We need a robot that works the gear lever of a manual car or light van on the test track, so that every shift is repeatable. It's for proving grounds and vehicle test teams. We'd sell about 30 a year. We're a small machine shop with two fitters. There's no money or time for moulds or casting tools, so nothing may depend on them.

It hangs from the upright 50 mm tube that we already fix in the car, 500 to 600 mm behind the lever depending on the model. The technician sets that distance by hand, and also turns the robot up to 10 degrees to one side to line up with the gate. It has to hold the car's own ball knob, 48 to 56 mm across, without marking it, on a lever about 400 mm long. It must give 200 N fore and aft, also in gates 45 mm to either side, and 100 N sideways. Travel: 130 mm each way fore and aft on the centre line, 90 mm each way in those outer gates, and 85 mm to each side across neutral. I want 1 m/s near the middle of a throw.

There's a driver in the seat, so he must be able to shift by hand with the robot coupled, powered or not, and free the lever from the drives in seconds without tools. One person lifts it in: under 10 kg without tube, cables and control box. The moving end sits between the seats, so keep it under 300 mm wide, measured square to its own shift line. Cabins reach 45 °C, with dust and the odd spilt drink. Power and control come from our separate 48 V box.

# The design

## What a shift asks for

The load is a force of 200 N fore and aft or 100 N sideways; nothing is lifted. The hardest case is 200 N in an outer gate, because one side of any symmetrical linkage then takes most of it. The driver's hand rules out anything self-locking, and the 300 mm width rules out long drives set end to end.

## Two arms pushing one point

| Choice | Option | Verdict |
|---|---|---|
| Motion | Two crossed slides | 260 mm of travel plus a 100 mm carriage makes a 360 mm rail beside the driver. A 10 mm lead screw would turn at 6,000 rpm for 1 m/s. |
| | One drive carried by the other | The driver would push an actuator of about 2 kg at every shift. |
| | **Two fixed drives, two arms, two rods** | Apart from what turns inside the drives, only arms, rods and clamp move. Together they shift, against each other they select. |
| Drives | End to end on one axis | Each is 190 mm from cover to output, so 380 mm before the arms. |
| | **Side by side, head to tail** | Axes 55 mm apart, 231 mm over the arms. |
| Gearing | Worm | Can lock the lever against the driver. |
| | **Planetary, 70:1, no brake** | Can be turned backward by hand. |

The arms hang 254 mm from hub to ball, and the rods run forward to meet over the lever at 51 degrees. A 130 mm throw swings an arm about asin(130/254) = 31 degrees. A 180 mm arm would need 46 degrees, too much for ball joints that already use about 28 of their 30 degrees at full stroke. A 350 mm arm would raise the drive torque by 38 per cent, beyond the motor's peak.

## Torque at each drive

- **Neutral, 200 N:** each arm takes 100 N fore and aft; 100 × 0.254 = 25 Nm.
- **45 mm aside, 200 N:** the rods stand at about 36 and 16 degrees. The straighter one takes 144 N fore and aft; 144 × 0.254 = 37 Nm. With the rods' dip along the throw I estimate 41 Nm.
- **Neutral, 100 N sideways:** each rod carries 50/sin 25.6° = 116 N, which asks 27 Nm.

The motor gives 0.38 Nm rated and 0.84 Nm peak. Through 70:1 at 85 per cent that is about 22.5 Nm rated and 49.9 Nm peak. A 50:1 gearhead would peak at 36 Nm and fail in the outer gate. At 100:1 the motor's 3,000 rpm gives only 0.8 m/s; at 70:1 the arm turns at about 255 degrees/s, and its tip moves at 4.45 × 0.254 = 1.13 m/s.

The gearhead is rated at 40 Nm, 72 Nm peak. Its crossed roller bearing also takes the rod's side pull. That is worst with 100 N sideways at 85 mm aside, when one rod gives 89 N: 89 × 0.254 = 23 Nm of tilt. Six M4 screws of class 12.9 hold each arm by friction: 6 × 5.6 kN × 0.15 × 15 mm = 76 Nm. A diamond pin only clocks the arm.

## Arms, balls and rods

The arms are 7075, 15 mm thick. At 50 Nm the stress is about 12 MPa across the pocket by the hub, and the 89 N side pull alone gives about 24 MPa there, so stiffness sets the section. Each tip is milled to a 25 degree slant, so that the ball stud stands nearly square to its rod. Both balls sit outside the arms, which makes the arms a mirrored pair.

Each rod is an 11 mm bar with M6 ends; even 200 N on the 4.6 mm thread relief is only 12 MPa. The front end is a fork with a folding spring pin, and pulling the two pins frees the lever. The forks join two links that swivel on one post, so neither rod can twist the clamp.

The bottom plate runs out under both gearheads and ends in two horns round each arm, which stop it one degree past both ends of its working swing. Without them, an arm could swing on beside the driver with up to 50 Nm if the controller fails, or if a pin is pulled with the power on. That torque puts up to 0.9 kN on a horn and about 45 MPa into the plate. Each horn has a 5 mm rubber pad. At 255 degrees/s the rotor and arm carry about 0.65 J, which by estimate squeezes a pad by 2.3 mm and asks up to 42 Nm of the gearhead.

## Holding a strange knob

The car's knob is squeezed between a rubber pad above and an acetal cone below. The cone opens from 43 to 55 mm, so balls of 48 to 56 mm all touch on its slope. Three M6 screws at 1 Nm give 2.5 to 3 kN. The rods pull up to 54 mm above the ball's centre, so 200 N tries to roll the clamp with 11 Nm; the pad alone resists with about 0.4 × 2.5 kN × 24 mm = 24 Nm.

The yoke under the knob must open to pass the lever. Its halves butt together on two studs. The cone spreads them with up to 1.2 kN a stud, against 2.5 kN of preload from 2.5 Nm on each M5 nut. The driver holds a nylon knob on top.

## Reach, yaw and the beam

The beam is an 88.9 × 44.45 × 3.25 mm box section, clamped to the 50 mm tube. A slot gives 115 mm of reach. One M10 star knob clamps through the beam, with a spacer inside to keep the walls from folding. At 5 Nm it pulls 2.5 kN and holds 375 N by friction. Two M8 star knobs in curved slots, 87 mm from the pivot, lock 12 degrees of yaw. In neutral, 100 N sideways turns on them with 24 Nm, which asks 0.92 kN of each: 2 × 0.92 kN × 0.15 × 87 mm.

The shift force acts 302 mm below the beam's middle: 200 × 0.302 = 60 Nm. That bends the beam by about 0.0012 rad, or 0.4 mm at the knob.

## Pieces for thirty a year

No piece that we make needs a mould or a casting tool.

| Pieces | Material | Process and what it asks |
|---|---|---|
| Motor housings, adapter plates, encoder mounts | 6061 | Milled and bored; stator and rear bearing bored from one end |
| Top, bottom, wing and upper plates, strut clamp, yokes | 6061 | Milled, mostly flat outlines |
| Beam | 6063 | Sawn and milled box section |
| Arms, links | 7075 | Milled |
| Rods | 7075 | Turned |
| Rotor shafts, pivot nut, washers, post, studs | Stainless 303 | Turned; keyways and flats milled |
| Crush spacer | 6061 | Turned |
| Collar halves; end cap | Acetal | Turned and milled; milled |
| Hand knob and head, spacer guide, plug holders | PA12 | Sintered from powder; 0.2 mm play a side on push fits |
| Gaskets, knob pad, stop pads; rear covers | NBR; 5052 | Cut from sheet |
| Feedback boards | FR4 | Etched and placed |

Bought: frameless motors, gearheads, encoders, bearings, connectors, ball joints, forks and star knobs.

## Wires that don't move

Motor, encoder and feedback board sit in the fixed housings, so no cable runs along an arm. Each housing has one 12-contact receptacle pointing up. Inside, the motor leads make a slack loop to a latching plug under the rear cover. Force can only be estimated from motor current.

## Assembly and service

Each actuator is built alone: stator, rotor, adapter plate and gearhead from the front; encoder, board and cover from the rear. Both are pinned and screwed to the top plate, then the bottom plate, with the stop pads glued to its horns, closes the block. The block takes the wing plate and hangs from the beam. Arms, rods and clamp follow. The hand knob's head goes on after its base is screwed down, because it covers those four screws. Four screws open a rear cover for work on the encoder.

## Check against the brief

- **200 N, also 45 mm aside:** met at peak torque, 41 of 49.9 Nm by estimate. Even in neutral it exceeds the 22.5 Nm rating, so it suits shifts, not long holding; how often the motors can shift at 45 °C is still to be calculated.
- **100 N sideways:** met for torque at peak, about 30 Nm at most by estimate; the 23 Nm of tilt on the output bearing is to be tested.
- **Travel:** met by estimate: 150 mm each way on the centre line, 110 mm at 50 aside, 100 mm to each side. Both full strokes are never available together; at 100 aside only 15 mm of throw remains. The controller must keep these limits, since the horns only end each arm's own swing. If it fails, the drives can overbend a ball joint; that needs a safeguard before release.
- **Gearhead at the stops:** missed. The pads take the momentum, but if the motor goes on pushing with 50 Nm, even a plain spring that never bottoms lets the torque rise to 50 + √(50² + 42²) = 115 Nm, above the gearhead's 72 Nm peak. It would give 2.3 × 115/42 = 6.3 mm by then, but the pads are only 5 mm thick, so they bottom and the real peak is higher still. The horns hold 115 Nm at about 100 MPa; the gears may not, and the hub screws slip at 76 Nm. Either a damped cushion, or a deeper one with a stronger hub joint and a gearhead that its maker allows 115 Nm in an emergency, has to be worked out. The model below doesn't have it yet, and it can't be released until it does.
- **1 m/s near mid-throw:** met, 1.1 m/s. It falls to about 0.6 m/s at full forward stroke, where the rear arm nears dead centre.
- **Tube 500 to 600 mm behind the lever:** met, 489 to 604 mm.
- **Yaw:** met, 12 degrees, one way only. At full yaw a cable's coupling ring clears the wing plate by only about 0.7 mm.
- **Knobs of 48 to 56 mm:** met for size; grip and marking to be tested.
- **Shifting by hand:** no brake or locking gear; the effort is to be tested. Under power the controller must also yield to the driver, as the drives can push with 2 × 49.9/0.254 = 393 N in neutral, and more at full forward stroke; how it does so isn't settled.
- **Freeing the lever without tools:** met, two spring pins; the clamp stays on the lever. The control box's stop button must come first, as a freed arm can still swing 76 degrees between its horns under power.
- **Width under 300 mm:** met, 264 mm over the ball joints.
- **Under 10 kg:** met by estimate. The pieces add up to about 8.9 kg, of which the arm stops take 0.3 kg.
- **45 °C, dust and splashes:** gaskets and lip seals are fitted; to be tested.
- **Thirty a year without moulds or castings:** met for the processes in the table; the two fitters' hours are yet to be added up.
- **Repeatable shifts:** not shown. The encoders sit on the motor shafts and miss gearhead backlash, joint play and beam bending; their sum at the knob must be found and measured.
- **48 V box:** open. It must hold two servo amplifiers, 7.2 A peak each, and a stop button that cuts their 48 V, and also give 12 V; the buyer has to say whether it can.

design.py (build123d, millimetres) builds the pieces and their assembly, and ends with product, the parts list, where each made piece names the folder of its shop programs. Its other words: bodies: what moves as one, the first standing still; joins: how the copies of a body hold; joints: a tree, each at 0 in the pose drawn; after: joints that move first; holds_by: the pair that keeps a setting, or hand, or load; stops: copies that meet at the end of a range; loops: pins that close a linkage; couples: gears, screws, belts and cables; cables: drawn only; order: each copy with the way it comes from, and how far; show: about six seconds of the product at work; stands: false if it is held, hung or bolted down; mounted: what a wall, door or bench holds; hosted: borne by the machine named in part_of; bends: pressed aside as the other moves; part_of: the larger machine; yearly: how many are made in a year; spec: the ratings, loads, sizes and flows of such a product; turn: leaves its place by turning; drives: what moves each axis; tools: tool points with their payload. Part 1 of 3:

FILE: design.py
"""Two servo actuators under a beam swing two arms, whose tie rods move a clamp on the vehicle's gear knob."""

import math

from build123d import *


def polar(radius, angle, about=(0, 0)):
    return about[0] + radius * math.cos(math.radians(angle)), about[1] + radius * math.sin(math.radians(angle))


def corners(x, y):
    return [(x, y), (-x, y), (-x, -y), (x, -y)]


def both_sides(points):
    """The points and their mirror images about the X axis, in order round an outline."""
    return [*points, *[(x, -y) for x, y in reversed(points) if y]]


# Threads and fits
PITCH = {2.5: 0.45, 3: 0.5, 4: 0.7, 5: 0.8, 6: 1.0, 8: 1.25, 10: 1.5, 12: 1.75}
CORE = {2.5: 2.05, 3: 2.5, 4: 3.3, 5: 4.2, 6: 5.0, 8: 6.8, 10: 8.5, 12: 10.2}
CLEAR = {2.5: 2.9, 3: 3.4, 4: 4.5, 5: 5.5, 6: 6.6, 8: 9.0, 10: 11.0}
SUNK_HEAD = 2.24  # ISO 10642 head, in thread diameters
RUN_OUT = 3  # pitches drilled beyond a blind thread
LEAD_IN, SLIP, PRESS = 0.5, 0.03, 0.03
LIGHT_PRESS = 0.01  # an m6 dowel or an m5 bearing seat
PRINT_PLAY, JAW_GRIP = 0.2, 0.15  # a side, on sintered nylon: a push fit, and a jaw that pinches

# Beam: 3 1/2 x 1 3/4 inch x 10 swg box section. X runs rearward from the centre knob, Z up from its underside.
BEAM_W, BEAM_H, BEAM_WALL = 88.9, 44.45, 3.25
BEAM_FRONT = -104
BEAM_REAR = 296
SLOT_FRONT, SLOT_REAR, SLOT_W = -30, 85, 11
TRACK_FRONT, TRACK_REAR, TRACK_W, TRACK_H, TRACK_RUN_OUT = -93, 147, 87.3, 8, 8
PLUG_W, PLUG_H = BEAM_W - 2 * BEAM_WALL - 0.4, BEAM_H - 2 * BEAM_WALL - 0.4
CAP_T, CAP_R = 11, 10
CAP_PLUG, CAP_PLUG_R, CAP_POCKET, CAP_POCKET_R = 12, 3, (52, 28), 7
CAP_SCREW_X, CAP_SCREW_Y, CAP_THREAD = 5, 32.5, 8
CRUSH_SPACER = (29, 10.5, BEAM_H - 2 * BEAM_WALL - 0.15)  # outside, bore, length; faced to suit the tube
CRUSH_FUNNEL_D = 16
GUIDE_H, GUIDE_WALL, GUIDE_SLIT, GUIDE_PRELOAD = 20, 1.5, 3, 0.5
GUIDE_FINGER = [(0, 4), (16, 0), (20, 2)]  # root, heel and toe: along the beam, and inward from the heel

# Split clamp for the vehicle's 50 mm strut, from the beam's rear end
STRUT_D, STRUT_X, STRUT_RING_D, STRUT_FLANGE, STRUT_BLEND = 50, 38, 63, 10, 9
LEG_L, LEG_T, LEG_SCREW, LEG_SCREWS = 64, 13, 8, (-12, -52)
LOCK_WASHER = (13.5, 8.7, 2)  # outside, bore, thickness of a DIN 25201 wedge-locking pair for M8
LEGS_W = BEAM_W - 2 * BEAM_WALL - 0.1  # milled to suit the tube
LUG_END, LUG_W, SLIT_W = 87, 26, 2
PINCH_X, PINCH_Z = 80, 11

# Drive unit. Z is measured up from the drive axes.
DRIVE_X = 27.5
BLOCK_L, BLOCK_W, BLOCK_H = 115, 98, 62
BLOCK_GAP = 0.5  # between the two actuators, which touch only the plates
BOTTOM_T, TOP_T, WING_T, CHANNEL_DEPTH = 10, 11, 12, 5
CHANNEL_W = TRACK_W + 0.2
WING_Z = BLOCK_H / 2 + TOP_T
BEAM_Z = WING_Z + WING_T - CHANNEL_DEPTH
KNOB_RADIUS, KNOB_ANGLE, YAW = 87, -62.5, 12
SIDE_KNOBS = [polar(KNOB_RADIUS, KNOB_ANGLE + turn) for turn in (0, 180)]
EAR_R = BLOCK_L / 2 - SIDE_KNOBS[0][0]
WING_FLANK, WING_BLEND, TOP_FLANK, TOP_BLEND = 27, 24, 30, 34
PIVOT_D, PIVOT_H, PIVOT_NECK_D, PIVOT_NECK_H, PIVOT_PRESS = 26, 10, 18, 6.5, 0.045
INSERT_L = 10
PLATE_SCREW_X, PLATE_SCREW_Y, PLATE_DOWEL_Y, PLATE_THREAD = 21, 28, 16, 11.5
PLATE_SCREWS = [(axis + x, y) for axis in (-DRIVE_X, DRIVE_X) for x, y in corners(PLATE_SCREW_X, PLATE_SCREW_Y)]
PLATE_SCREW_L, PLATE_GRIP, M5_BORE_D = 14, 4.6, 10
TOP_DOWELS, BOTTOM_DOWELS = both_sides([(PLATE_SCREW_X, PLATE_DOWEL_Y)]), [(PLATE_SCREW_X, 0)]  # of each housing, from its axis
DOWEL_D, DOWEL_L, DOWEL_DEPTH = 4, 10, 6
DOWEL_SLIP_D, DOWEL_SLOT_L = 4.05, 6
BOTTOM_POCKET, BOTTOM_POCKET_DEPTH = (26, 86, 7), 6.5  # width, length and corner radius
CENTRE_WASHER, SIDE_WASHER, WASHER_CHAMFER = (35, 10.5, 5), (29, 8.5, 4.5), 1  # outside, bore, thickness

# Motor housing. Z runs along the drive axis toward the output from the middle of the beam, Y is up, X is outward.
FLANGE = 60
HOUSING_END = BLOCK_W / 2
HOUSING_INNER, HOUSING_OUTER, HOUSING_SHOULDER = BLOCK_GAP / 2 - DRIVE_X, BLOCK_L / 2 - DRIVE_X, BLOCK_GAP - HOUSING_END
TAIL_W, TAIL_H, TAIL_R, TAIL_END = 44, 57, 2, -86.5
TAIL_Y = (BLOCK_H - TAIL_H) / 2
COVER_T = 2.5
GASKET_T, GASKET_FITTED = 0.5, 0.4
COVER_SCREWS, COVER_THREAD = [(x, y + TAIL_Y) for x, y in corners(17.5, 24)], 8
BAY_W, BAY_TOP, BAY_BOTTOM, BAY_TOP_R, BAY_BOTTOM_R = 37, 25, -22.5, 6.5, 12
SOCKET_Z = -72
SOCKET_BORE = 22
SOCKET_FLANGE, SOCKET_FLANGE_T, SOCKET_BACK_D, SOCKET_BACK = 28.6, 1.6, 20.9, 9.4  # MIL-DTL-26482 shell 14
SOCKET_SCREWS = corners(11.5, 11.5)
STATOR_D, STATOR_Z, STACK, END_TURN, STATOR_BORE = 44, -25, 60, 8, 23
STATOR_LAND, BOND_D = 12, 44.3  # a land centres the stack; beyond it the bore leaves a bond line of 0.17 for toughened epoxy
STATOR_PIN_Z, STATOR_PIN_D, STATOR_PIN_L, STATOR_KEYWAY = 30, 3, 10, (3.1, 1.5)  # the pin clocks the stator and takes its torque
WINDING_ROOM_D, BULKHEAD_Z = 42, -36
BEARING_BORE, BEARING_D, BEARING_W, SHOULDER_D = 10, 22, 6, 18  # 6900
REAR_BEARING_Z, FRONT_BEARING_Z, WAVE_SPRING_H = -43, 46, 1
LEAD_SLOT_Y, LEAD_SLOT = 18, (18, 11)  # passes the motor's and the thermistor's plugs
MOUNT_T, MOUNT_SPIGOT, MOUNT_SCREWS = 6, 2, [(-10.5, -12.5), (10.5, -12.5)]
ENCODER_D, ENCODER_H, ENCODER_PILOT_D, ENCODER_EAR_T, ENCODER_SCREWS = 22, 11, 14, 3, [(-14.5, 0), (14.5, 0)]
SPACERS, SPACER_L, SPACER_STUD, SPACER_THREAD = [(-13.5, 8.5), (13.5, 8.5), (0, -17)], 15, 5, 7

# Adapter plate
ADAPTER_T, FLANGE_CORNER_D = 10, 81
SPIGOT_H, REGISTER_D, REGISTER_DEPTH = 4, 30, 2.5
SKIRT_BORE, SKIRT_Z = 41, STATOR_Z + STACK + 0.2
ADAPTER_SCREWS, ADAPTER_THREAD, ADAPTER_DOWEL = corners(16.5, 24), 8, (23.5, 16)
GEARHEAD_SCREWS = [polar(35, 45 + 90 * k) for k in range(4)]
M4_BORE_D, M4_BORE_DEPTH = 7.5, 4.4

# Rotor shaft
SHAFT_TAIL_Z, SHAFT_TAIL_D, SHAFT_COLLAR_D, SHAFT_D, SHAFT_NOSE_D, SHAFT_NOSE_Z = -61, 6, 13, 12, 8, 66
ROTOR_Z, ROTOR_L, ROTOR_D = STATOR_Z - 1, STACK + 2, 22
KEY_W, KEY_L, KEY_Z, KEYWAY_DEPTH = 2, 8, 61, 1.2  # DIN 6885

# Gearhead: 60 mm flange, six M4 on a 30 circle
GEARHEAD_Z = HOUSING_END + ADAPTER_T
GEAR_FLANGE_T, GEARHEAD_D, GEARHEAD_END, OUTPUT_D, OUTPUT_Z = 10, 56, 98, 40, 100.5
MODULE, RING_TEETH, FIRST_SUN, SECOND_SUN = 0.45, 108, 12, 18
FIRST_Z, FIRST_W, SECOND_Z, SECOND_W, END_PLAY, PLANET_PIN_D = 68, 5, 76.5, 10, 0.3, 8
INPUT_HUB_D, INPUT_BEARING_Z, ROLLER_RING_Z, LIP_SEAL_Z = 15, 60, 88, 94
FIRST_PLANET, SECOND_PLANET = (RING_TEETH - FIRST_SUN) // 2, (RING_TEETH - SECOND_SUN) // 2
FIRST_ORBIT, SECOND_ORBIT = MODULE * (FIRST_SUN + FIRST_PLANET) / 2, MODULE * (SECOND_SUN + SECOND_PLANET) / 2
FIRST_RATIO, SECOND_RATIO = 1 + RING_TEETH / FIRST_SUN, 1 + RING_TEETH / SECOND_SUN
PLANET_ANGLES = (0, 120, 240)

# Feedback board, seen from the rear cover
BOARD_W, BOARD_TOP, BOARD_BOTTOM, BOARD_T, BOARD_R, BOARD_HOLE_D = 35, 12.5, -21.5, 1.6, 11, 3.2
NOTCH_Y, NOTCH_R = 2, 2.5
HEADER_PITCH, HEADER_W, HEADER_H, PLUG_TOP = 2, 4.5, 6, 8  # JST PH
HEADERS = {8: (0, 8.5), 4: (9.5, -9), 2: (-11, -9)}  # by their number of ways
BOARD_SCREW_L = 8

# Motor connector, Micro-Fit 3.0 with 2 x 2 ways, which lies across the board in a holder
POWER_Y, POWER_Z, POWER_W, POWER_H, POWER_PITCH = -0.5, 4.2, 6.9, 8.3, 3
POWER_MATED, POWER_SOCKET_L, POWER_NOSE, POWER_NOSE_L = 24.8, 16.9, 5.7, 6.1
POWER_MOUTH_X = POWER_MATED / 2 - POWER_SOCKET_L
CATCH_X, CATCH_H, LATCH_W, LATCH_T, BARB = 3, 1, 3.4, 0.9, 0.5
HOLDER_W, HOLDER_T, HOLDER_JAW_T = 7, 1.5, 1

# Arms. X runs from the hub to the tip, Z outward from the inner face.
ARM_L, ARM_T, HUB_R, TIP_R = 254, 15, 22, 12
HUB_SCREWS = [polar(15, 60 * k) for k in range(6)]
HUB_DOWEL, PILOT_D, PILOT_H = polar(15, 90), 14, 3
DIAMOND_L, DIAMOND_LAND, DIAMOND_W = 5.5, 1, 3.2  # the hub dowel's head: its length, each of its two lands, and its width across the relief
DIAMOND_PRESS = 0.02  # its p6 shank in the arm's H7 hole
RECESS, RECESS_DEPTH = [(42, 11.5), (80, 10)], 10  # centre and radius of each end
ARM_HOLES = [(113.5, 18), (146, 16), (176, 14), (204.5, 12)]
SETTING_HOLE_X, SETTING_HOLE_D, SETTING_HOLE_DEPTH = 229.5, 5, 8
SLANT, SLANT_X, STUD_Y, STUD_SEAT = 25, 235, 3, 11

# Tie rods. X runs from the fork pin to the ball.
ROD_D, ROD_L, ROD_STUD, ROD_RELIEF_D, ROD_RELIEF_W = 11, 177, 16, 4.6, 2
LOCK_NUT_H = 5.2
FORK_W, FORK_SLOT_W, FORK_SLOT, FORK_BODY, FORK_L, FORK_NECK_D, FORK_PIN_D = 12, 6.1, 26, 32, 40, 10, 6
BALL_D, BALL_CASE_D, BALL_SHANK, BALL_HEIGHT = 10, 17.5, 30, 14
ROD_X = FORK_L + LOCK_NUT_H
TIE_L = ROD_X + ROD_L + LOCK_NUT_H + BALL_SHANK

# Knob clamp. Z runs up the lever from the point where the rods meet.
LINK_L = 28
LINK_HUB_D, LINK_BORE, LINK_LOW, LINK_HIGH, LINK_BLEND = 18, 12, 0.55, 8.55, 4.5
TONGUE_T, TONGUE_H, TONGUE_X, TONGUE_SLOPE_X = 5.9, 12, 13, 21
THRUST_T = 1
POST_D, POST_FOOT_D, POST_FLATS, POST_SEAT, POST_TOP, POST_THREAD = 10, 16, 14, 2, 14, 12
POST_SHOULDER = -LINK_HIGH - THRUST_T - 0.05
CLIP_Z, CLIP_GROOVE_D, CLIP_GROOVE_W = THRUST_T - POST_SHOULDER, 8, 1.05  # DIN 6799
KNOB_TOP, KNOB_R, KNOB_CROWN_R, KNOB_BRIM, KNOB_BRIM_R, NECK_R = 43, 25.5, 11.5, 31, 6, 18.5
KNOB_SEAM = 21  # where the neck blends into the head
KNOB_BACK, KNOB_EDGE_R = 14.5, 2.5
HOOD_X, HOOD_TOP, HOOD_R, HOOD_Z, MOUTH_X, MOUTH_R = 27, 33, 8, 16, 9, 7
ROOM_R, CORE_D, CORE_BORE, CORE_TOP, CORE_FLAT = 14, 28, 14, 38, 11.5
CORE_SCREW_Z, CORE_INSERT_D, CORE_INSERT_L = 26.5, 4, 4
FLARE_X, FLARE_ANGLE = -4.5, 52  # the fan that the links sweep at full side stroke
KNOB_FLANGE_T, KNOB_FLANGE_R = 8, 5.5
KNOB_SLEEVE_D, KNOB_SLEEVE_PROUD = 8, 0.2  # steel sleeves stand proud of the nylon flange and carry its screws' preload
KNOB_SCREWS = both_sides([(-20.5, -12.5), (5, -24)])
UPPER_TOP, UPPER_T, UPPER_CHAMFER = -14.5, 13, 1.5
UPPER_FRONT, UPPER_HALF_W, UPPER_SHOULDER_X, UPPER_CORNER_R, UPPER_SHOULDER_R, UPPER_EAR_R, UPPER_BLEND = -39.5, 39, 9.5, 6, 24, 11, 8
CLAMP_SCREWS = both_sides([(-28, -32), (38, 0)])
SPOTFACE_D, SPOTFACE_DEPTH = 25, 3.5
SADDLE_W, SADDLE_DEPTH = 42, 5
PAD_D, PAD_HOLE_D, PAD_T = 40, 14, 3
YOKE_TOP, YOKE_T = -71, 14
YOKE_MID = YOKE_TOP - YOKE_T / 2
YOKE_BORE, YOKE_RECESS_D, YOKE_RECESS_DEPTH = 52, 56, 4.5
YOKE_SEAT_DEPTH = 3  # a like recess from above takes the collar's shoulder, which keeps its wall thick behind the cone
YOKE_FRONT, FRONT_YOKE_HALF_W, REAR_YOKE_HALF_W, YOKE_CORNER_R = -35, 42.5, 38, 6
FRONT_YOKE = both_sides([(0, FRONT_YOKE_HALF_W), (-16, FRONT_YOKE_HALF_W), (YOKE_FRONT, 35.5)])
REAR_YOKE = both_sides([(0, -REAR_YOKE_HALF_W), (21, -REAR_YOKE_HALF_W), (47, 0)])
GRUB_Y, GRUB_L = 16, 8
TIE_STUD_Y, CROSS_PIN_X, CROSS_PIN_D, CROSS_PIN_L, NUT_SEAT_X, NUT_SEAT_D = 32.5, -8, 4, 14, 21, 12
TIE_STUD_D, TIE_STUD_M, TIE_STUD_FRONT, TIE_STUD_SHOULDER, TIE_STUD_END, TIE_STUD_THREAD = 8, 5, -15, 12, 29, 12
COLLAR_D, COLLAR_BORE, COLLAR_MOUTH_D, COLLAR_TOP, COLLAR_THROAT, COLLAR_BOTTOM, COLLAR_CHAMFER, COLLAR_GAP = 61, 43, 55, -63.5, -78.5, -83, 1.5, 0.1
CLAMP_SCREW_L = 70
CLAMP_SCREW_Z = UPPER_TOP - SPOTFACE_DEPTH

FRONT_SWING, REAR_SWING = 7.2, 5.3  # each arm leans toward the other
SWING_RANGE = [-38, 36]  # of each arm from there; forward is positive
CLAMP_DROP = 231  # from the drive axes to where the rods meet
LEVER_L = 400  # the vehicle's lever, from its pivot to the rods
NEUTRAL = -4.5
BALL_CLOCKING = (9, 3)  # each socket is locked so far round from its fork, which centres it on its stud's swing

# Arm stops: the bottom plate has an ear under each gearhead, with a padded horn on either side of the arm
STOP_PAST = 1  # degrees beyond the swing's ends
STOP_Y, STOP_GAP = OUTPUT_Z + ARM_T / 2, 1  # the arm's middle, and its clearance from the ear
STOP_PAD_T, STOP_PAD_L, STOP_PAD_W = 5, 11, 12
STOP_EAR = [(BLOCK_L / 2, BLOCK_W / 2), (95, 88), (95, 115), (-BLOCK_L / 2, 115)]
STOP_EAR_R, STOP_WINDOW, STOP_WINDOW_Y = 5, (54, 30, 5), 74  # the window's width, length and corner radius
FLANK_TAPER = math.degrees(math.asin((HUB_R - TIP_R) / ARM_L))
STOP_ENDS = [(FRONT_SWING - SWING_RANGE[0], SWING_RANGE[1] - FRONT_SWING), (REAR_SWING + SWING_RANGE[1], -SWING_RANGE[0] - REAR_SWING)]  # of each arm from upright: toward the other drive, and away from it
STOP_TILTS = [(inward + STOP_PAST - FLANK_TAPER, outward + STOP_PAST - FLANK_TAPER) for inward, outward in STOP_ENDS]  # of the arm's flank as it meets the pads

UP, DOWN = (Align.CENTER, Align.CENTER, Align.MIN), (Align.CENTER, Align.CENTER, Align.MAX)


# Features. Holes go into the face whose outward normal is the plane's Z.

def level(z):
    return Plane.XY.offset(z)


def under(z):
    """The face that looks down at z; its Y runs against the piece's."""
    return Plane((0, 0, z), (1, 0, 0), (0, 0, -1))


def flipped(points):
    return [(x, -y) for x, y in points]


def bored(plane, points, d, depth):
    with Locations(plane), Locations(*points):
        Cylinder(d / 2, depth, align=DOWN, mode=Mode.SUBTRACT)


def sunk(plane, points, d, bore):
    with Locations(plane), Locations(*points):
        Cone(bore / 2, d / 2, (d - bore) / 2, align=DOWN, mode=Mode.SUBTRACT)


def seat(plane, points, d, depth):
    """A fitting bore with its lead-in."""
    bored(plane, points, d, depth)
    sunk(plane, points, d + 2 * LEAD_IN, d)


def tapped(plane, points, size, depth):
    bored(plane, points, size, depth)
    bored(plane, points, CORE[size], depth + RUN_OUT * PITCH[size])


def dowelled(plane, points, d=DOWEL_D, depth=DOWEL_DEPTH):
    """A blind reamed hole, with the drill's run-out under it."""
    seat(plane, points, d, depth)
    bored(plane, points, d - 0.2, depth + 1)


def countersunk(plane, points, size, depth):
    bored(plane, points, CLEAR[size], depth)
    sunk(plane, points, SUNK_HEAD * size, CLEAR[size])


def counterbored(thickness):
    """The plate screws' holes, which leave the locating to the dowels."""
    bored(level(thickness), PLATE_SCREWS, CLEAR[5], thickness)
    bored(level(thickness), PLATE_SCREWS, M5_BORE_D, thickness - PLATE_GRIP)


def disc(d, z0, z1, mode=Mode.ADD):
    with Locations((0, 0, z0)):
        Cylinder(d / 2, z1 - z0, align=UP, mode=mode)


def hexagon(across, plane=Plane.XY):
    with BuildSketch(plane) as sketch:
        RegularPolygon(across / 2, 6, major_radius=False)
    return sketch.sketch


def half_section(points):
    """The section of a round piece, from (diameter, z) pairs."""
    with BuildSketch(Plane.XZ) as sketch:
        Polygon(*[(d / 2, z) for d, z in points], align=None)
    return sketch.sketch


def belt(circles):
    """The outline drawn tight round circles (centre, radius), which are listed anticlockwise."""
    pairs = list(zip(circles, circles[1:] + circles[:1]))
    normals = [math.degrees(math.atan2(b[1] - a[1], b[0] - a[0]) - math.acos((ra - rb) / math.dist(a, b))) for (a, ra), (b, rb) in pairs]
    with BuildSketch() as sketch:
        with BuildLine():
            for k, ((a, ra), (b, rb)) in enumerate(pairs):
                CenterArc(a, ra, normals[k - 1], (normals[k] - normals[k - 1]) % 360)
                Line(polar(ra, normals[k], a), polar(rb, normals[k], b))
        make_face()
    return sketch.sketch


def near(builder, points):
    return [builder.vertices().sort_by_distance((x, y, 0))[0] for x, y in points]


AXIS = [(0, 0)]


# Beam and its ends

def make_beam():
    with BuildPart() as beam:
        with BuildSketch(Plane.YZ.offset(BEAM_FRONT)), Locations((0, BEAM_H / 2)):
            Rectangle(BEAM_W, BEAM_H)
            Rectangle(BEAM_W - 2 * BEAM_WALL, BEAM_H - 2 * BEAM_WALL, mode=Mode.SUBTRACT)
        extrude(amount=BEAM_REAR - BEAM_FRONT)
        with BuildSketch(), Locations(((SLOT_FRONT + SLOT_REAR) / 2, 0)):
            SlotCenterToCenter(SLOT_REAR - SLOT_FRONT, SLOT_W)
        extrude(amount=BEAM_H, mode=Mode.SUBTRACT)
        with BuildSketch(), Locations(*both_sides([((TRACK_FRONT + TRACK_REAR) / 2, TRACK_W / 2 + TRACK_RUN_OUT)])):
            SlotCenterToCenter(TRACK_REAR - TRACK_FRONT, 2 * TRACK_RUN_OUT)  # the track that the wing plate slides on
        extrude(amount=TRACK_H, mode=Mode.SUBTRACT)
        bored(level(BEAM_H), both_sides([(BEAM_FRONT + CAP_SCREW_X, CAP_SCREW_Y)]), CLEAR[2.5], BEAM_WALL)
        bored(Plane.XZ.offset(BEAM_W / 2), [(BEAM_REAR + x, BEAM_H / 2) for x in LEG_SCREWS], CLEAR[LEG_SCREW], BEAM_W)
    return beam.part


def make_end_cap():
    """Z runs out of the beam, Y is up."""
    with BuildPart() as cap:
        Box(BEAM_W, BEAM_H, CAP_T, align=UP)
        fillet(cap.edges().group_by(Axis.Z)[-1], CAP_R)
        with BuildSketch():
            RectangleRounded(PLUG_W, PLUG_H, CAP_PLUG_R)
            RectangleRounded(*CAP_POCKET, CAP_POCKET_R, mode=Mode.SUBTRACT)
        extrude(amount=-CAP_PLUG)
        chamfer(cap.faces().sort_by(Axis.Z)[0].outer_wire().edges(), LEAD_IN)
        tapped(Plane.ZX.offset(PLUG_H / 2), both_sides([(-CAP_SCREW_X, CAP_SCREW_Y)]), 2.5, CAP_THREAD)
    return cap.part


def strut_clamp_outline():
    ring_r = STRUT_RING_D / 2
    with BuildSketch() as plan:
        with Locations((STRUT_X, 0)):
            Circle(ring_r)
        Rectangle(STRUT_X, STRUT_RING_D, align=(Align.MIN, Align.CENTER))
        Rectangle(STRUT_FLANGE, LEGS_W, align=(Align.MIN, Align.CENTER))
        Rectangle(LUG_END, LUG_W, align=(Align.MIN, Align.CENTER))
        fillet(near(plan, both_sides([(STRUT_FLANGE, ring_r), (STRUT_X + ring_r, LUG_W / 2)])), STRUT_BLEND)
    return plan.sketch


def legs_outline():
    with BuildSketch() as legs:
        Rectangle(LEG_L, LEGS_W, align=(Align.MAX, Align.CENTER))
        chamfer(legs.vertices().group_by(Axis.X)[0], 2 * LEAD_IN)
        RectangleRounded(2 * LEG_L, LEGS_W - 2 * LEG_T, STRUT_BLEND, align=(Align.MAX, Align.CENTER), mode=Mode.SUBTRACT)
    return legs.sketch


def make_strut_clamp():
    with BuildPart() as clamp:
        extrude(strut_clamp_outline(), amount=BEAM_H / 2, both=True)
        extrude(legs_outline(), amount=PLUG_H / 2, both=True)
        seat(level(BEAM_H / 2), [(STRUT_X, 0)], STRUT_D, BEAM_H)
        sunk(under(-BEAM_H / 2), [(STRUT_X, 0)], STRUT_D + 2 * LEAD_IN, STRUT_D)
        with Locations((STRUT_X, 0, 0)):
            Box(LUG_END, SLIT_W, BEAM_H, align=(Align.MIN, Align.CENTER, Align.CENTER), mode=Mode.SUBTRACT)
        bored(Plane.XZ.offset(LEGS_W / 2), [(x, 0) for x in LEG_SCREWS], LEG_SCREW, LEGS_W)
        bored(Plane.XZ.offset(LUG_W / 2), both_sides([(PINCH_X, PINCH_Z)]), 6, LUG_W)
        bored(Plane.XZ.offset(LUG_W / 2), both_sides([(PINCH_X, PINCH_Z)]), CLEAR[6], LUG_W / 2)
    return clamp.part


# Plates of the drive unit

def eared_outline(flank, blend, sweep):
    """The block's plan with an ear over each gearhead. An ear reaches sweep degrees clockwise of its knob, seen from above."""
    knob, fore = SIDE_KNOBS[0], polar(KNOB_RADIUS, KNOB_ANGLE - sweep)
    touch = polar(EAR_R, 180 + flank, fore)
    root = (touch[0] + (touch[1] + BLOCK_W / 2) * math.tan(math.radians(flank)), -BLOCK_W / 2)
    rim = [polar(KNOB_RADIUS + EAR_R, KNOB_ANGLE - turn) for turn in (sweep, 0)]
    with BuildSketch() as ear:
        with BuildLine():
            Polyline((BLOCK_L / 2, knob[1]), (BLOCK_L / 2, -BLOCK_W / 2), root, touch)
            if sweep:
                RadiusArc(touch, rim[0], -EAR_R)
                RadiusArc(*rim, -KNOB_RADIUS - EAR_R)
            RadiusArc(rim[1] if sweep else touch, (BLOCK_L / 2, knob[1]), -EAR_R)
        make_face()
    with BuildSketch() as plan:
        Rectangle(BLOCK_L, BLOCK_W)
        with PolarLocations(0, 2):
            add(ear.sketch)
        fillet(near(plan, [root, (-root[0], -root[1])]), blend)
    return plan.sketch


def yaw_slots():
    with BuildSketch() as slots:
        for turn in (0, 180):
            with BuildLine(mode=Mode.PRIVATE):
                path = CenterArc((0, 0), KNOB_RADIUS, KNOB_ANGLE - YAW + turn, YAW)
            SlotArc(path, CLEAR[8])
    return slots.sketch


def make_wing_plate():
    with BuildPart() as plate:
        extrude(eared_outline(WING_FLANK, WING_BLEND, YAW), amount=WING_T)
        with Locations((0, 0, WING_T)):
            Box(BLOCK_L, CHANNEL_W, CHANNEL_DEPTH, align=DOWN, mode=Mode.SUBTRACT)
        extrude(yaw_slots(), amount=WING_T, dir=(0, 0, 1), mode=Mode.SUBTRACT)
        seat(under(0), AXIS, PIVOT_NECK_D, WING_T)
    return plate.part


def on_plate(points):
    """Points of the front housing, then of the rear one, as they lie on a plate."""
    return [(way * (DRIVE_X + x), way * y) for way in (-1, 1) for x, y in points]


def dowel_slots(points):
    with BuildSketch() as slots, Locations(*points[1::2]):
        SlotOverall(DOWEL_SLOT_L, DOWEL_SLIP_D, rotation=90 if points[0][0] == points[1][0] else 0)
    return slots.sketch


def dowel_seats(points):
    """Of each pair of dowels the first slips into a hole, and the second into a slot that points at it."""
    dowelled(under(0), flipped(points[::2]), DOWEL_SLIP_D)
    extrude(dowel_slots(points), amount=DOWEL_DEPTH, mode=Mode.SUBTRACT)
    with BuildSketch() as mouths:
        add(dowel_slots(points))
        offset(amount=LEAD_IN)
    extrude(mouths.sketch, amount=LEAD_IN, taper=45, mode=Mode.SUBTRACT)


def make_top_plate():
    with BuildPart() as plate:
        extrude(eared_outline(TOP_FLANK, TOP_BLEND, 0), amount=TOP_T)
        seat(level(TOP_T), AXIS, PIVOT_D, TOP_T)
        bored(level(TOP_T), SIDE_KNOBS, 12, TOP_T)
        counterbored(TOP_T)
        dowel_seats(on_plate(TOP_DOWELS))
    return plate.part


def bottom_pockets():
    with BuildSketch() as pockets, Locations(*on_plate(AXIS)):
        RectangleRounded(*BOTTOM_POCKET)
    return pockets.sketch


def bottom_outline():
    """The block's plan with an ear under each gearhead."""
    with BuildSketch() as plan:
        Polygon(*STOP_EAR, *[(-x, -y) for x, y in STOP_EAR], align=None)
        fillet(plan.vertices(), STOP_EAR_R)
        with Locations((0, STOP_WINDOW_Y), (0, -STOP_WINDOW_Y)):
            RectangleRounded(*STOP_WINDOW, mode=Mode.SUBTRACT)
    return plan.sketch


def stop_reach(tilt, z):
    """How far a horn's face stands from the drive axis, measured level, at z in the bottom plate."""
    return (HUB_R + STOP_PAD_T) / math.cos(math.radians(tilt)) + (BLOCK_H / 2 + z) * math.tan(math.radians(tilt))


def make_bottom_plate():
    """Z runs away from the motor housings. Each arm swings in a gate between two horns, which is milled from the plate's end"""
    with BuildPart() as plate:
        extrude(bottom_outline(), amount=BOTTOM_T)
        for way, (inward, outward) in zip((-1, 1), STOP_TILTS):
            gate = [(-stop_reach(inward, z), z) for z in (-1, BOTTOM_T + 1)] + [(stop_reach(outward, z), z) for z in (BOTTOM_T + 1, -1)]
            with BuildSketch(Plane.XZ.offset(-way * STOP_Y)):
                Polygon(*[(way * (DRIVE_X + x), z) for x, z in gate][::-way], align=None)
            extrude(amount=ARM_T / 2 + STOP_GAP, both=True, mode=Mode.SUBTRACT)
        extrude(bottom_pockets(), amount=BOTTOM_POCKET_DEPTH, mode=Mode.SUBTRACT)
        counterbored(BOTTOM_T)
        dowel_seats(on_plate(BOTTOM_DOWELS))
    return plate.part


def make_stop_pad():
    """Cushions an arm on its horn. X runs into the horn"""
    with BuildPart() as pad:
        Box(STOP_PAD_T, STOP_PAD_L, STOP_PAD_W, align=(Align.MAX, Align.CENTER, Align.CENTER))
    return pad.part


def make_pivot_nut():
    """Takes the centre knob's stud; its head is the pivot that the drive unit yaws on"""
    with BuildPart() as nut:
        disc(PIVOT_D - 2 * SLIP, -PIVOT_H, 0)
        disc(PIVOT_NECK_D + PIVOT_PRESS, 0, PIVOT_NECK_H)
        rims = nut.edges().filter_by(GeomType.CIRCLE).sort_by(Axis.Z)
        chamfer([rims[0], rims[-1]], LEAD_IN)
        disc(10, -PIVOT_H, PIVOT_NECK_H, Mode.SUBTRACT)
    return nut.part


def knob_washer(d, bore, thickness, funnel=None):
    with BuildPart() as washer:
        disc(d, 0, thickness)
        chamfer(washer.edges().sort_by(Axis.Z)[-1], WASHER_CHAMFER)
        disc(bore, 0, thickness, Mode.SUBTRACT)
        if funnel:
            sunk(level(thickness), AXIS, funnel, bore)
    return washer.part


def make_centre_washer():
    return knob_washer(*CENTRE_WASHER)


def make_crush_spacer():
    """Rides on the centre knob's stud inside the beam, and carries its clamping force from wall to wall"""
    return knob_washer(*CRUSH_SPACER, CRUSH_FUNNEL_D)


def make_spacer_guide():
    """Grips the crush spacer and keeps it under the slot. Four fingers rub the beam's walls, so that it stays put when the knob is out"""
    bore, heel = CRUSH_SPACER[0] - 2 * JAW_GRIP, BEAM_W / 2 - BEAM_WALL + GUIDE_PRELOAD - GUIDE_WALL / 2
    with BuildPart() as guide:
        with BuildSketch():
            Circle(bore / 2 + GUIDE_WALL)
            Rectangle(GUIDE_WALL, 2 * (heel - GUIDE_FINGER[0][1]))
            for along, across in corners(1, 1):
                finger = [Vector(along * x, across * (heel - inward)) for x, inward in GUIDE_FINGER]
                for start, end in zip(finger, finger[1:]):
                    SlotCenterPoint((start + end) / 2, end, GUIDE_WALL)
            Circle(bore / 2, mode=Mode.SUBTRACT)
            Rectangle(bore, GUIDE_SLIT, align=(Align.MIN, Align.CENTER), mode=Mode.SUBTRACT)
        extrude(amount=GUIDE_H / 2, both=True)
    return guide.part


def make_side_washer():
    return knob_washer(*SIDE_WASHER)


# Actuator

def bay_outline():
    with BuildSketch() as bay:
        with Locations((0, BAY_BOTTOM)):
            Rectangle(BAY_W, BAY_TOP - BAY_BOTTOM, align=(Align.CENTER, Align.MIN))
        fillet(bay.vertices().group_by(Axis.Y)[0], BAY_BOTTOM_R)
        fillet(bay.vertices().group_by(Axis.Y)[-1], BAY_TOP_R)
    return bay.sketch


def tail_outline():
    with BuildSketch() as tail, Locations((0, TAIL_Y)):
        RectangleRounded(TAIL_W, TAIL_H, TAIL_R)
    return tail.sketch


def lead_slot():
    with BuildSketch(level(-HOUSING_END)) as way, Locations((0, LEAD_SLOT_Y)):
        SlotOverall(*LEAD_SLOT)
    return way.sketch


def make_motor_housing():
    front, bulkhead, rear = level(HOUSING_END), under(-HOUSING_END), under(TAIL_END)
    top, bottom = Plane((0, BLOCK_H / 2, 0), (1, 0, 0), (0, 1, 0)), Plane.XZ.offset(BLOCK_H / 2)
    with BuildPart() as housing:
        with Locations((HOUSING_INNER, 0, HOUSING_SHOULDER)):
            Box(HOUSING_OUTER - HOUSING_INNER, BLOCK_H, HOUSING_END - HOUSING_SHOULDER, align=(Align.MIN, Align.CENTER, Align.MIN))
        extrude(level(TAIL_END) * tail_outline(), amount=HOUSING_SHOULDER - TAIL_END)
        extrude(level(TAIL_END) * bay_outline(), amount=-HOUSING_END - TAIL_END, mode=Mode.SUBTRACT)
        # Stator bore and pin, rear bearing seat and the way for the motor's leads
        seat(front, AXIS, BOND_D, HOUSING_END - STATOR_Z - STATOR_LAND)
        bored(front, AXIS, STATOR_D, HOUSING_END - STATOR_Z)
        seat(top, [(0, -STATOR_PIN_Z)], STATOR_PIN_D, STATOR_PIN_L)
        disc(WINDING_ROOM_D, BULKHEAD_Z, STATOR_Z, Mode.SUBTRACT)
        seat(level(BULKHEAD_Z), AXIS, BEARING_D, BULKHEAD_Z - REAR_BEARING_Z + WAVE_SPRING_H)
        bored(level(BULKHEAD_Z), AXIS, SHOULDER_D, BULKHEAD_Z + HOUSING_END)
        extrude(lead_slot(), amount=BULKHEAD_Z + HOUSING_END + LEAD_IN, mode=Mode.SUBTRACT)
        tapped(front, ADAPTER_SCREWS, 4, ADAPTER_THREAD)
        dowelled(front, [ADAPTER_DOWEL])
        # Encoder mount and cover
        bored(bulkhead, flipped(MOUNT_SCREWS), 5, BULKHEAD_Z + HOUSING_END)
        tapped(rear, flipped(COVER_SCREWS), 3, COVER_THREAD)
        # Receptacle and plates
        bored(top, [(0, -SOCKET_Z)], SOCKET_BORE, BLOCK_H / 2 - BAY_TOP)
        bored(top, [(x, y - SOCKET_Z) for x, y in SOCKET_SCREWS], 3, BLOCK_H / 2 - BAY_TOP)
        for face, dowels in ((top, TOP_DOWELS), (bottom, BOTTOM_DOWELS)):
            tapped(face, corners(PLATE_SCREW_X, PLATE_SCREW_Y), 5, PLATE_THREAD)
            dowelled(face, dowels)
    return housing.part


def make_adapter_plate():
    """The motor's front end shield, which carries the gearhead. Its skirt shuts the stator in against the housing's shoulder."""
    front, spigot_z = level(GEARHEAD_Z), HOUSING_END - SPIGOT_H
    with BuildPart() as plate:
        with BuildSketch(level(HOUSING_END)):
            Rectangle(FLANGE, FLANGE)
            Circle(FLANGE_CORNER_D / 2, mode=Mode.INTERSECT)
        extrude(amount=ADAPTER_T)
        disc(BOND_D - SLIP, spigot_z, HOUSING_END)
        disc(STATOR_D, SKIRT_Z, spigot_z)
        chamfer(plate.edges().sort_by(Axis.Z)[0], LEAD_IN)
        disc(SKIRT_BORE, SKIRT_Z, spigot_z, Mode.SUBTRACT)
        seat(under(spigot_z), AXIS, BEARING_D, FRONT_BEARING_Z + BEARING_W - spigot_z)
        bored(front, AXIS, SHOULDER_D, ADAPTER_T)
        seat(front, AXIS, REGISTER_D, REGISTER_DEPTH)
        bored(front, GEARHEAD_SCREWS, 5, ADAPTER_T)
        bored(front, ADAPTER_SCREWS, CLEAR[4], ADAPTER_T)
        bored(front, ADAPTER_SCREWS, M4_BORE_D, M4_BORE_DEPTH)
        seat(under(HOUSING_END), flipped([ADAPTER_DOWEL]), DOWEL_D, ADAPTER_T)
    return plate.part


def shaft_profile():
    """(diameter, z) from the encoder end to the keyed nose; each step has a lead-in."""
    edge, seat_d, seat_l = 0.3, BEARING_BORE + LIGHT_PRESS, BEARING_W + 0.5
    rising = [(SHAFT_TAIL_D - SLIP, SHAFT_TAIL_Z), (seat_d, REAR_BEARING_Z + BEARING_W - seat_l), (SHAFT_COLLAR_D, REAR_BEARING_Z + BEARING_W)]
    falling = [(SHAFT_COLLAR_D, ROTOR_Z), (SHAFT_D - SLIP, FRONT_BEARING_Z), (seat_d, FRONT_BEARING_Z + seat_l), (SHAFT_NOSE_D - 0.01, SHAFT_NOSE_Z)]
    points = [(0, SHAFT_TAIL_Z)]
    for (d, z), (_, end) in zip(rising, rising[1:] + [(0, None)]):
        points += [(d - 2 * edge, z), (d, z + edge)] + [(d, end)] * (end is not None)
    for (d, z), (smaller, _) in zip(falling, falling[1:] + [(0, None)]):
        points += [(d, z - edge), (d - 2 * edge, z), (smaller, z)]
    return points


def make_rotor_shaft():
    with BuildPart() as shaft:
        revolve(half_section(shaft_profile()), Axis.Z)
        with BuildSketch(Plane.YZ.offset(SHAFT_NOSE_D / 2 - KEYWAY_DEPTH)), Locations((0, KEY_Z)):
            SlotOverall(KEY_L, KEY_W, rotation=90)
        extrude(amount=KEY_W, mode=Mode.SUBTRACT)
    return shaft.part


def make_rear_cover():
    with BuildPart() as cover:
        extrude(tail_outline(), amount=COVER_T)
        countersunk(level(COVER_T), COVER_SCREWS, 3, COVER_T)
    return cover.part


def make_cover_gasket():
    with BuildPart() as gasket:
        extrude(tail_outline(), amount=GASKET_T)
        extrude(bay_outline(), amount=GASKET_T, mode=Mode.SUBTRACT)
        bored(level(GASKET_T), COVER_SCREWS, CLEAR[3], GASKET_T)
    return gasket.part


def socket_outline():
    with BuildSketch() as flange:
        RectangleRounded(SOCKET_FLANGE, SOCKET_FLANGE, 2.8)
        with Locations(*SOCKET_SCREWS):
            Circle(1.6, mode=Mode.SUBTRACT)
    return flange.sketch


def make_receptacle_gasket():
    with BuildPart() as gasket:
        extrude(socket_outline(), amount=GASKET_T)
        disc(SOCKET_BORE, 0, GASKET_T, Mode.SUBTRACT)
    return gasket.part


def board_outline():
    with BuildSketch() as plan:
        with Locations((0, BOARD_BOTTOM)):
            Rectangle(BOARD_W, BOARD_TOP - BOARD_BOTTOM, align=(Align.CENTER, Align.MIN))
        fillet(plan.vertices().group_by(Axis.Y)[0], BOARD_R)
    return plan.sketch


def make_encoder_mount():
    """Carries the encoder and the board. Z runs rearward from the bulkhead"""
    face = level(MOUNT_T)
    with BuildPart() as mount:
        extrude(board_outline(), amount=MOUNT_T)
        disc(SHOULDER_D - SLIP, -MOUNT_SPIGOT, 0)
        chamfer(mount.edges().sort_by(Axis.Z)[0], LEAD_IN)
        seat(face, AXIS, ENCODER_PILOT_D, MOUNT_T + MOUNT_SPIGOT)
        bored(face, MOUNT_SCREWS, CLEAR[5], MOUNT_T)
        bored(face, ENCODER_SCREWS + SPACERS, 3, MOUNT_T)
    return mount.part


def make_feedback_board():
    with BuildPart() as board:
        with BuildSketch():
            add(board_outline())
            with Locations((-BOARD_W / 2, NOTCH_Y), (BOARD_W / 2, NOTCH_Y)):
                Circle(NOTCH_R, mode=Mode.SUBTRACT)  # ways for the encoder's and the thermistor's leads
        extrude(amount=BOARD_T)
        bored(level(BOARD_T), SPACERS, BOARD_HOLE_D, BOARD_T)
    return board.part


def make_plug_holder():
    """Stands under the lowest board screw, bridges the board's parts and grips the motor connector"""
    screw_y, top, jaw = SPACERS[-1][1], POWER_Z + POWER_H, POWER_W / 2 - JAW_GRIP
    back, riser = jaw + HOLDER_JAW_T, screw_y + HOLDER_W / 2
    with BuildPart() as holder:
        with BuildSketch(Plane.YZ):
            with Locations((screw_y, 0)):
                Rectangle(HOLDER_W, HOLDER_T, align=(Align.CENTER, Align.MIN))
            with Locations((riser, POWER_Z)):
                Rectangle(HOLDER_T, POWER_Z, align=(Align.MIN, Align.MAX))
                Rectangle(POWER_Y + back - riser, HOLDER_T, align=(Align.MIN, Align.MAX))
            hook = [(jaw, POWER_Z), (back, POWER_Z), (back, top + HOLDER_T), (jaw, top + HOLDER_T), (POWER_W / 2 - BARB, top), (jaw, top)]
            for way in (1, -1):
                Polygon(*[(POWER_Y + way * y, z) for y, z in hook[::way]], align=None)
        extrude(amount=HOLDER_W / 2, both=True)
        bored(level(HOLDER_T), SPACERS[-1:], CLEAR[3], HOLDER_T)
    return holder.part


# Arms and rods

def stud_seat(hand=1):
    """The slanted face at an arm's tip, with Z along the ball stud. hand is -1 on the front arm."""
    return Pos(ARM_L, hand * STUD_Y, 0) * Rot(hand * SLANT, 0, 0) * Pos(0, 0, STUD_SEAT)


def make_rear_arm():
    outside = level(ARM_T)
    with BuildPart() as arm:
        extrude(belt([((0, 0), HUB_R), ((ARM_L, 0), TIP_R)]), amount=ARM_T)
        disc(PILOT_D - SLIP, -PILOT_H, 0)
        chamfer(arm.edges().sort_by(Axis.Z)[0], LEAD_IN)
        extrude(outside * belt([((x, 0), r) for x, r in RECESS]), amount=-RECESS_DEPTH, mode=Mode.SUBTRACT)
        for x, d in ARM_HOLES:
            bored(outside, [(x, 0)], d, ARM_T)
        bored(outside, [(SETTING_HOLE_X, 0)], SETTING_HOLE_D, SETTING_HOLE_DEPTH)
        bored(outside, HUB_SCREWS, CLEAR[4], ARM_T)
        bored(outside, HUB_SCREWS, M4_BORE_D, M4_BORE_DEPTH)
        dowelled(under(0), flipped([HUB_DOWEL]))
        with BuildSketch(Plane(stud_seat())), Locations((SLANT_X - ARM_L, 0)):
            Rectangle(2 * HUB_R, 2 * HUB_R, align=(Align.MIN, Align.CENTER))
        extrude(amount=ARM_T, mode=Mode.SUBTRACT)
        bored(Plane(stud_seat()), AXIS, 6, ARM_T)
    return arm.part


def make_front_arm():
    rear_arm = make_rear_arm()
    with BuildPart() as arm:
        mirror(rear_arm, about=Plane.XZ)
    return arm.part


def rod_end_profile():
    """(diameter, distance from the shoulder) of a rod's M6 end, from its tip."""
    return [(ROD_RELIEF_D, ROD_STUD), (6, ROD_STUD - 0.7), (6, ROD_RELIEF_W), (ROD_RELIEF_D, ROD_RELIEF_W), (ROD_RELIEF_D, 0), (ROD_D - 2 * LEAD_IN, 0), (ROD_D, -LEAD_IN)]


def make_tie_rod():
    end = [(0, ROD_STUD), *rod_end_profile()]
    with BuildPart() as rod:
        revolve(half_section([*[(d, -z) for d, z in end], *[(d, ROD_L + z) for d, z in reversed(end)]]), Axis.Z)
    return rod.part


# Knob clamp

def link_outline():
    with BuildSketch(level(-TONGUE_H / 2)) as plan:
        Circle(LINK_HUB_D / 2)
        Rectangle(LINK_L + TONGUE_H / 2, TONGUE_T, align=(Align.MIN, Align.CENTER))
        fillet(near(plan, both_sides([(LINK_HUB_D / 2, TONGUE_T / 2)])), LINK_BLEND)
    return plan.sketch


def link_side():
    with BuildSketch(Plane.XZ) as side:
        with BuildLine():
            Polyline((LINK_L, TONGUE_H / 2), (TONGUE_SLOPE_X, LINK_HIGH), (-LINK_HUB_D, LINK_HIGH), (-LINK_HUB_D, LINK_LOW), (TONGUE_X, LINK_LOW), (TONGUE_X, -TONGUE_H / 2), (LINK_L, -TONGUE_H / 2))
            CenterArc((LINK_L, 0), TONGUE_H / 2, -90, 180)
        make_face()
    return side.sketch


def make_swivel_link():
    """Turns on the post and takes a fork's pin. The second link lies upside down under the first"""
    with BuildPart() as link:
        extrude(link_outline(), amount=LINK_HIGH + TONGUE_H / 2)
        extrude(link_side(), amount=LINK_HUB_D, both=True, mode=Mode.INTERSECT)
        seat(level(LINK_HIGH), AXIS, LINK_BORE, LINK_HIGH)
        bored(Plane.XZ.offset(TONGUE_T / 2), [(LINK_L, 0)], FORK_PIN_D, TONGUE_T)
    return link.part


def make_swivel_post():
    foot = UPPER_TOP - POST_SEAT
    with BuildPart() as post:
        disc(POST_FOOT_D - SLIP, foot, POST_SHOULDER)
        disc(POST_D - 0.05, POST_SHOULDER, POST_TOP)
        rims = post.edges().filter_by(GeomType.CIRCLE).sort_by(Axis.Z)
        chamfer([rims[0], rims[-1]], LEAD_IN)
        with BuildSketch(level(CLIP_Z)):
            Circle(POST_D)
            Circle(CLIP_GROOVE_D / 2, mode=Mode.SUBTRACT)
        extrude(amount=CLIP_GROOVE_W, mode=Mode.SUBTRACT)
        with BuildSketch(level(POST_SHOULDER)), Locations(*both_sides([(0, POST_FLATS)])):
            Rectangle(POST_FOOT_D, POST_FLATS)  # spanner flats
        extrude(amount=foot - POST_SHOULDER, mode=Mode.SUBTRACT)
        tapped(under(foot), AXIS, 6, POST_THREAD)
    return post.part


def u_outline(radius, length):
    """A half circle in front, with straight sides that run rearward."""
    with BuildSketch() as sketch:
        with BuildLine():
            CenterArc((0, 0), radius, 90, 180)
            Polyline((0, -radius), (length, -radius), (length, radius), (0, radius))
        make_face()
    return sketch.sketch


def knob_core(play=0):
    """The spigot under the head, with the flat that clocks it."""
    with BuildSketch(level(KNOB_SEAM)) as core:
        Circle(CORE_D / 2 + play)
        split(bisect_by=Plane.YZ.offset(CORE_FLAT), keep=Keep.BOTTOM)
    return core.sketch


def make_hand_knob():
    """Flange and neck. The head, which overhangs the flange's screws, goes on after them."""
    flange_top, flat = UPPER_TOP + KNOB_FLANGE_T, Plane.YZ.offset(CORE_FLAT)
    with BuildPart() as knob:
        # The neck, which runs out into a hood over the rod ends
        add(knob_neck())
        split(bisect_by=level(KNOB_SEAM), keep=Keep.BOTTOM)
        with BuildSketch(Plane.XZ), Locations((MOUTH_X, HOOD_Z)):
            RectangleRounded(2 * KNOB_R, 2 * KNOB_R, MOUTH_R, align=(Align.MIN, Align.MAX))
        extrude(amount=KNOB_R, both=True, mode=Mode.SUBTRACT)
        extrude(level(UPPER_TOP) * belt([(centre, KNOB_FLANGE_R) for centre in KNOB_SCREWS]), amount=KNOB_FLANGE_T - KNOB_SLEEVE_PROUD)
        bored(level(flange_top), KNOB_SCREWS, KNOB_SLEEVE_D, KNOB_FLANGE_T)
        # The room for the swivel links
        extrude(level(UPPER_TOP) * u_outline(ROOM_R, HOOD_X), amount=HOOD_Z - UPPER_TOP, mode=Mode.SUBTRACT)
        with BuildSketch(level(UPPER_TOP)):
            Polygon(*both_sides([(FLARE_X, 0), polar(2 * KNOB_R, -FLARE_ANGLE, (FLARE_X, 0))]), align=None)
        extrude(amount=HOOD_Z - UPPER_TOP, mode=Mode.SUBTRACT)
        # The hollow spigot, with the seat of a heat-set insert
        extrude(knob_core(), amount=CORE_TOP - KNOB_SEAM)
        chamfer(knob.edges().group_by(Axis.Z)[-1], 2 * LEAD_IN)
        disc(CORE_BORE, HOOD_Z, CORE_TOP, Mode.SUBTRACT)
        bored(flat, [(0, CORE_SCREW_Z)], CORE_INSERT_D, CORE_FLAT)
    return knob.part


def make_knob_head():
    """A dome with a flat back, which blends into the neck and carries the top of the hood."""
    overhang, rise = KNOB_R - NECK_R, KNOB_BRIM - KNOB_SEAM
    turning = polar(KNOB_BRIM_R, -2 * math.degrees(math.atan2(overhang, rise)), (KNOB_R - KNOB_BRIM_R, KNOB_BRIM))  # where brim and blend meet
    with BuildPart() as head:
        with BuildSketch(Plane.XZ) as section:
            with BuildLine():
                Polyline((KNOB_R, KNOB_BRIM), (KNOB_R, KNOB_TOP), (0, KNOB_TOP), (0, KNOB_SEAM), (NECK_R, KNOB_SEAM))
                TangentArc((NECK_R, KNOB_SEAM), turning, tangent=(0, 1))
                TangentArc((KNOB_R, KNOB_BRIM), turning, tangent=(0, -1))
            make_face()
            fillet(near(section, [(KNOB_R, KNOB_TOP)]), KNOB_CROWN_R)
        revolve(axis=Axis.Z)
        split(bisect_by=Plane.YZ.offset(KNOB_BACK), keep=Keep.BOTTOM)
        fillet(head.faces().sort_by(Axis.X)[-1].edges().sort_by(Axis.Z)[1:], KNOB_EDGE_R)
        add(knob_neck())
        split(bisect_by=level(KNOB_SEAM))
        extrude(knob_core(PRINT_PLAY), amount=CORE_TOP - KNOB_SEAM + LEAD_IN, mode=Mode.SUBTRACT)
        countersunk(Plane.YZ.offset(HOOD_X), [(0, CORE_SCREW_Z)], 3, HOOD_X - CORE_FLAT)
    return head.part


def knob_neck():
    with BuildPart() as neck:
        extrude(level(UPPER_TOP) * u_outline(NECK_R, HOOD_X), amount=HOOD_TOP - UPPER_TOP)
        fillet(neck.edges().group_by(Axis.Z)[-1].sort_by(Axis.X)[:-1], HOOD_R)
        fillet(neck.faces().sort_by(Axis.X)[-1].edges().sort_by(Axis.Z)[1:], KNOB_EDGE_R)
    return neck.part


def upper_outline():
    ear_x = CLAMP_SCREWS[1][0]
    waist = (UPPER_SHOULDER_X + UPPER_HALF_W, 0)  # where the 45 degree flanks would meet
    with BuildSketch() as plan:
        Polygon(*both_sides([(UPPER_FRONT, -UPPER_HALF_W), (UPPER_SHOULDER_X, -UPPER_HALF_W), waist]), align=None)
        with Locations((ear_x, 0)):
            Circle(UPPER_EAR_R)
        fillet(near(plan, both_sides([(UPPER_FRONT, UPPER_HALF_W)])), UPPER_CORNER_R)
        fillet(near(plan, both_sides([(UPPER_SHOULDER_X, UPPER_HALF_W)])), UPPER_SHOULDER_R)
        fillet(near(plan, both_sides([(ear_x, UPPER_EAR_R)])), UPPER_BLEND)
    return plan.sketch


def spotface_outline():
    """The seats of the clamp screws, each open toward its corner."""
    with BuildSketch() as seats:
        for x, y in CLAMP_SCREWS:
            SlotCenterPoint((1.2 * x, 1.2 * y), (x, y), SPOTFACE_D)
    return seats.sketch

def make_upper_plate():
    top, bottom = level(UPPER_TOP), UPPER_TOP - UPPER_T
    with BuildPart() as plate:
        extrude(top * upper_outline(), amount=-UPPER_T)
        chamfer(plate.edges().group_by(Axis.Z)[-1], UPPER_CHAMFER)
        extrude(top * spotface_outline(), amount=-SPOTFACE_DEPTH, mode=Mode.SUBTRACT)
        with BuildSketch(level(bottom)):
            SlotCenterPoint((UPPER_FRONT, 0), (0, 0), SADDLE_W + 2 * SADDLE_DEPTH)  # the saddle for the vehicle's knob
        extrude(amount=SADDLE_DEPTH, taper=45, mode=Mode.SUBTRACT)
        bored(top, CLAMP_SCREWS, CLEAR[6], UPPER_T)
        bored(top, KNOB_SCREWS, 6, UPPER_T)
        seat(top, AXIS, POST_FOOT_D, POST_SEAT)
        countersunk(under(bottom + SADDLE_DEPTH), AXIS, 6, UPPER_T)
    return plate.part


def make_knob_pad():
    with BuildPart() as pad:
        disc(PAD_D, 0, PAD_T)
        disc(PAD_HOLE_D, 0, PAD_T, Mode.SUBTRACT)
    return pad.part


def yoke_outline(points):
    with BuildSketch(level(YOKE_TOP)) as plan:
        Polygon(*points, align=None)
        fillet(near(plan, points[1:-1]), YOKE_CORNER_R)
        Circle(YOKE_BORE / 2, mode=Mode.SUBTRACT)
    return plan.sketch


def yoke_face(x, way):
    """A face of the yoke that looks along X, with its origin at half height."""
    return Plane((x, 0, YOKE_MID), (0, 1, 0), (way, 0, 0))


TIE_STUDS = [(-TIE_STUD_Y, 0), (TIE_STUD_Y, 0)]


def make_front_yoke():
    with BuildPart() as yoke:
        extrude(yoke_outline(FRONT_YOKE), amount=-YOKE_T)
        bored(under(YOKE_TOP - YOKE_T), AXIS, YOKE_RECESS_D, YOKE_RECESS_DEPTH)
        bored(level(YOKE_TOP), AXIS, YOKE_RECESS_D, YOKE_SEAT_DEPTH)
        bored(level(YOKE_TOP), CLAMP_SCREWS[::2], 6, YOKE_T)
        bored(yoke_face(YOKE_FRONT, -1), [(-GRUB_Y, 0), (GRUB_Y, 0)], 4, -YOKE_FRONT)
        dowelled(yoke_face(0, 1), TIE_STUDS, TIE_STUD_D, -TIE_STUD_FRONT)
        bored(Plane.XZ.offset(FRONT_YOKE_HALF_W), [(CROSS_PIN_X, YOKE_MID)], CROSS_PIN_D, 2 * FRONT_YOKE_HALF_W)
    return yoke.part


def make_rear_yoke():
    split = yoke_face(0, -1)
    with BuildPart() as yoke:
        extrude(yoke_outline(REAR_YOKE), amount=-YOKE_T)
        bored(under(YOKE_TOP - YOKE_T), AXIS, YOKE_RECESS_D, YOKE_RECESS_DEPTH)
        bored(level(YOKE_TOP), AXIS, YOKE_RECESS_D, YOKE_SEAT_DEPTH)
        bored(level(YOKE_TOP), CLAMP_SCREWS[1:2], 6, YOKE_T)
        dowelled(split, TIE_STUDS, TIE_STUD_D, TIE_STUD_SHOULDER + 1)
        bored(split, TIE_STUDS, CLEAR[TIE_STUD_M], NUT_SEAT_X)
        bored(yoke_face(NUT_SEAT_X, -1), TIE_STUDS, NUT_SEAT_D, NUT_SEAT_D)
    return yoke.part


def yoke_stud_profile():
    """(diameter, z) from the threaded end."""
    body = TIE_STUD_D - SLIP
    return [(TIE_STUD_M - 2 * LEAD_IN, TIE_STUD_END), (TIE_STUD_M, TIE_STUD_END - LEAD_IN), (TIE_STUD_M, TIE_STUD_SHOULDER), (body - 2 * LEAD_IN, TIE_STUD_SHOULDER), (body, TIE_STUD_SHOULDER - LEAD_IN), (body, TIE_STUD_FRONT + LEAD_IN), (body - 2 * LEAD_IN, TIE_STUD_FRONT)]


def make_yoke_stud():
    """Pinned in the front yoke, it locates the rear yoke and draws it face to face: 2.5 Nm on its nut give 2.5 kN.
    The clamp screws are tightened to 1 Nm, which pulls on it with 1.2 kN"""
    with BuildPart() as stud:
        revolve(half_section([(0, TIE_STUD_END), *yoke_stud_profile(), (0, TIE_STUD_FRONT)]), Axis.Z)
        bored(Plane.XZ.offset(TIE_STUD_D / 2), [(0, CROSS_PIN_X)], CROSS_PIN_D, TIE_STUD_D)
    return stud.part


COLLAR_LIP_D, COLLAR_LIP_Z = YOKE_RECESS_D - 0.6, YOKE_TOP - YOKE_T + YOKE_RECESS_DEPTH - 0.1
COLLAR_SHOULDER_Z = YOKE_TOP - YOKE_SEAT_DEPTH + 0.1  # clear of the recess's floor, so that the rim seats on the yoke


def make_collar_half():
    inside = [(COLLAR_MOUTH_D, COLLAR_TOP), (COLLAR_BORE, COLLAR_THROAT), (COLLAR_BORE, COLLAR_BOTTOM)]
    groove = [(COLLAR_LIP_D, COLLAR_BOTTOM), (COLLAR_LIP_D, COLLAR_LIP_Z), (YOKE_BORE, COLLAR_LIP_Z), (YOKE_BORE, COLLAR_SHOULDER_Z)]
    shoulder = [(YOKE_RECESS_D, COLLAR_SHOULDER_Z), (YOKE_RECESS_D, YOKE_TOP)]
    rim = [(COLLAR_D, YOKE_TOP), (COLLAR_D, COLLAR_TOP - COLLAR_CHAMFER), (COLLAR_D - 2 * COLLAR_CHAMFER, COLLAR_TOP)]
    with BuildPart() as collar:
        revolve(half_section(inside + groove + shoulder + rim), Axis.Z)
        split(bisect_by=Plane.YZ.offset(COLLAR_GAP / 2))
    return collar.part
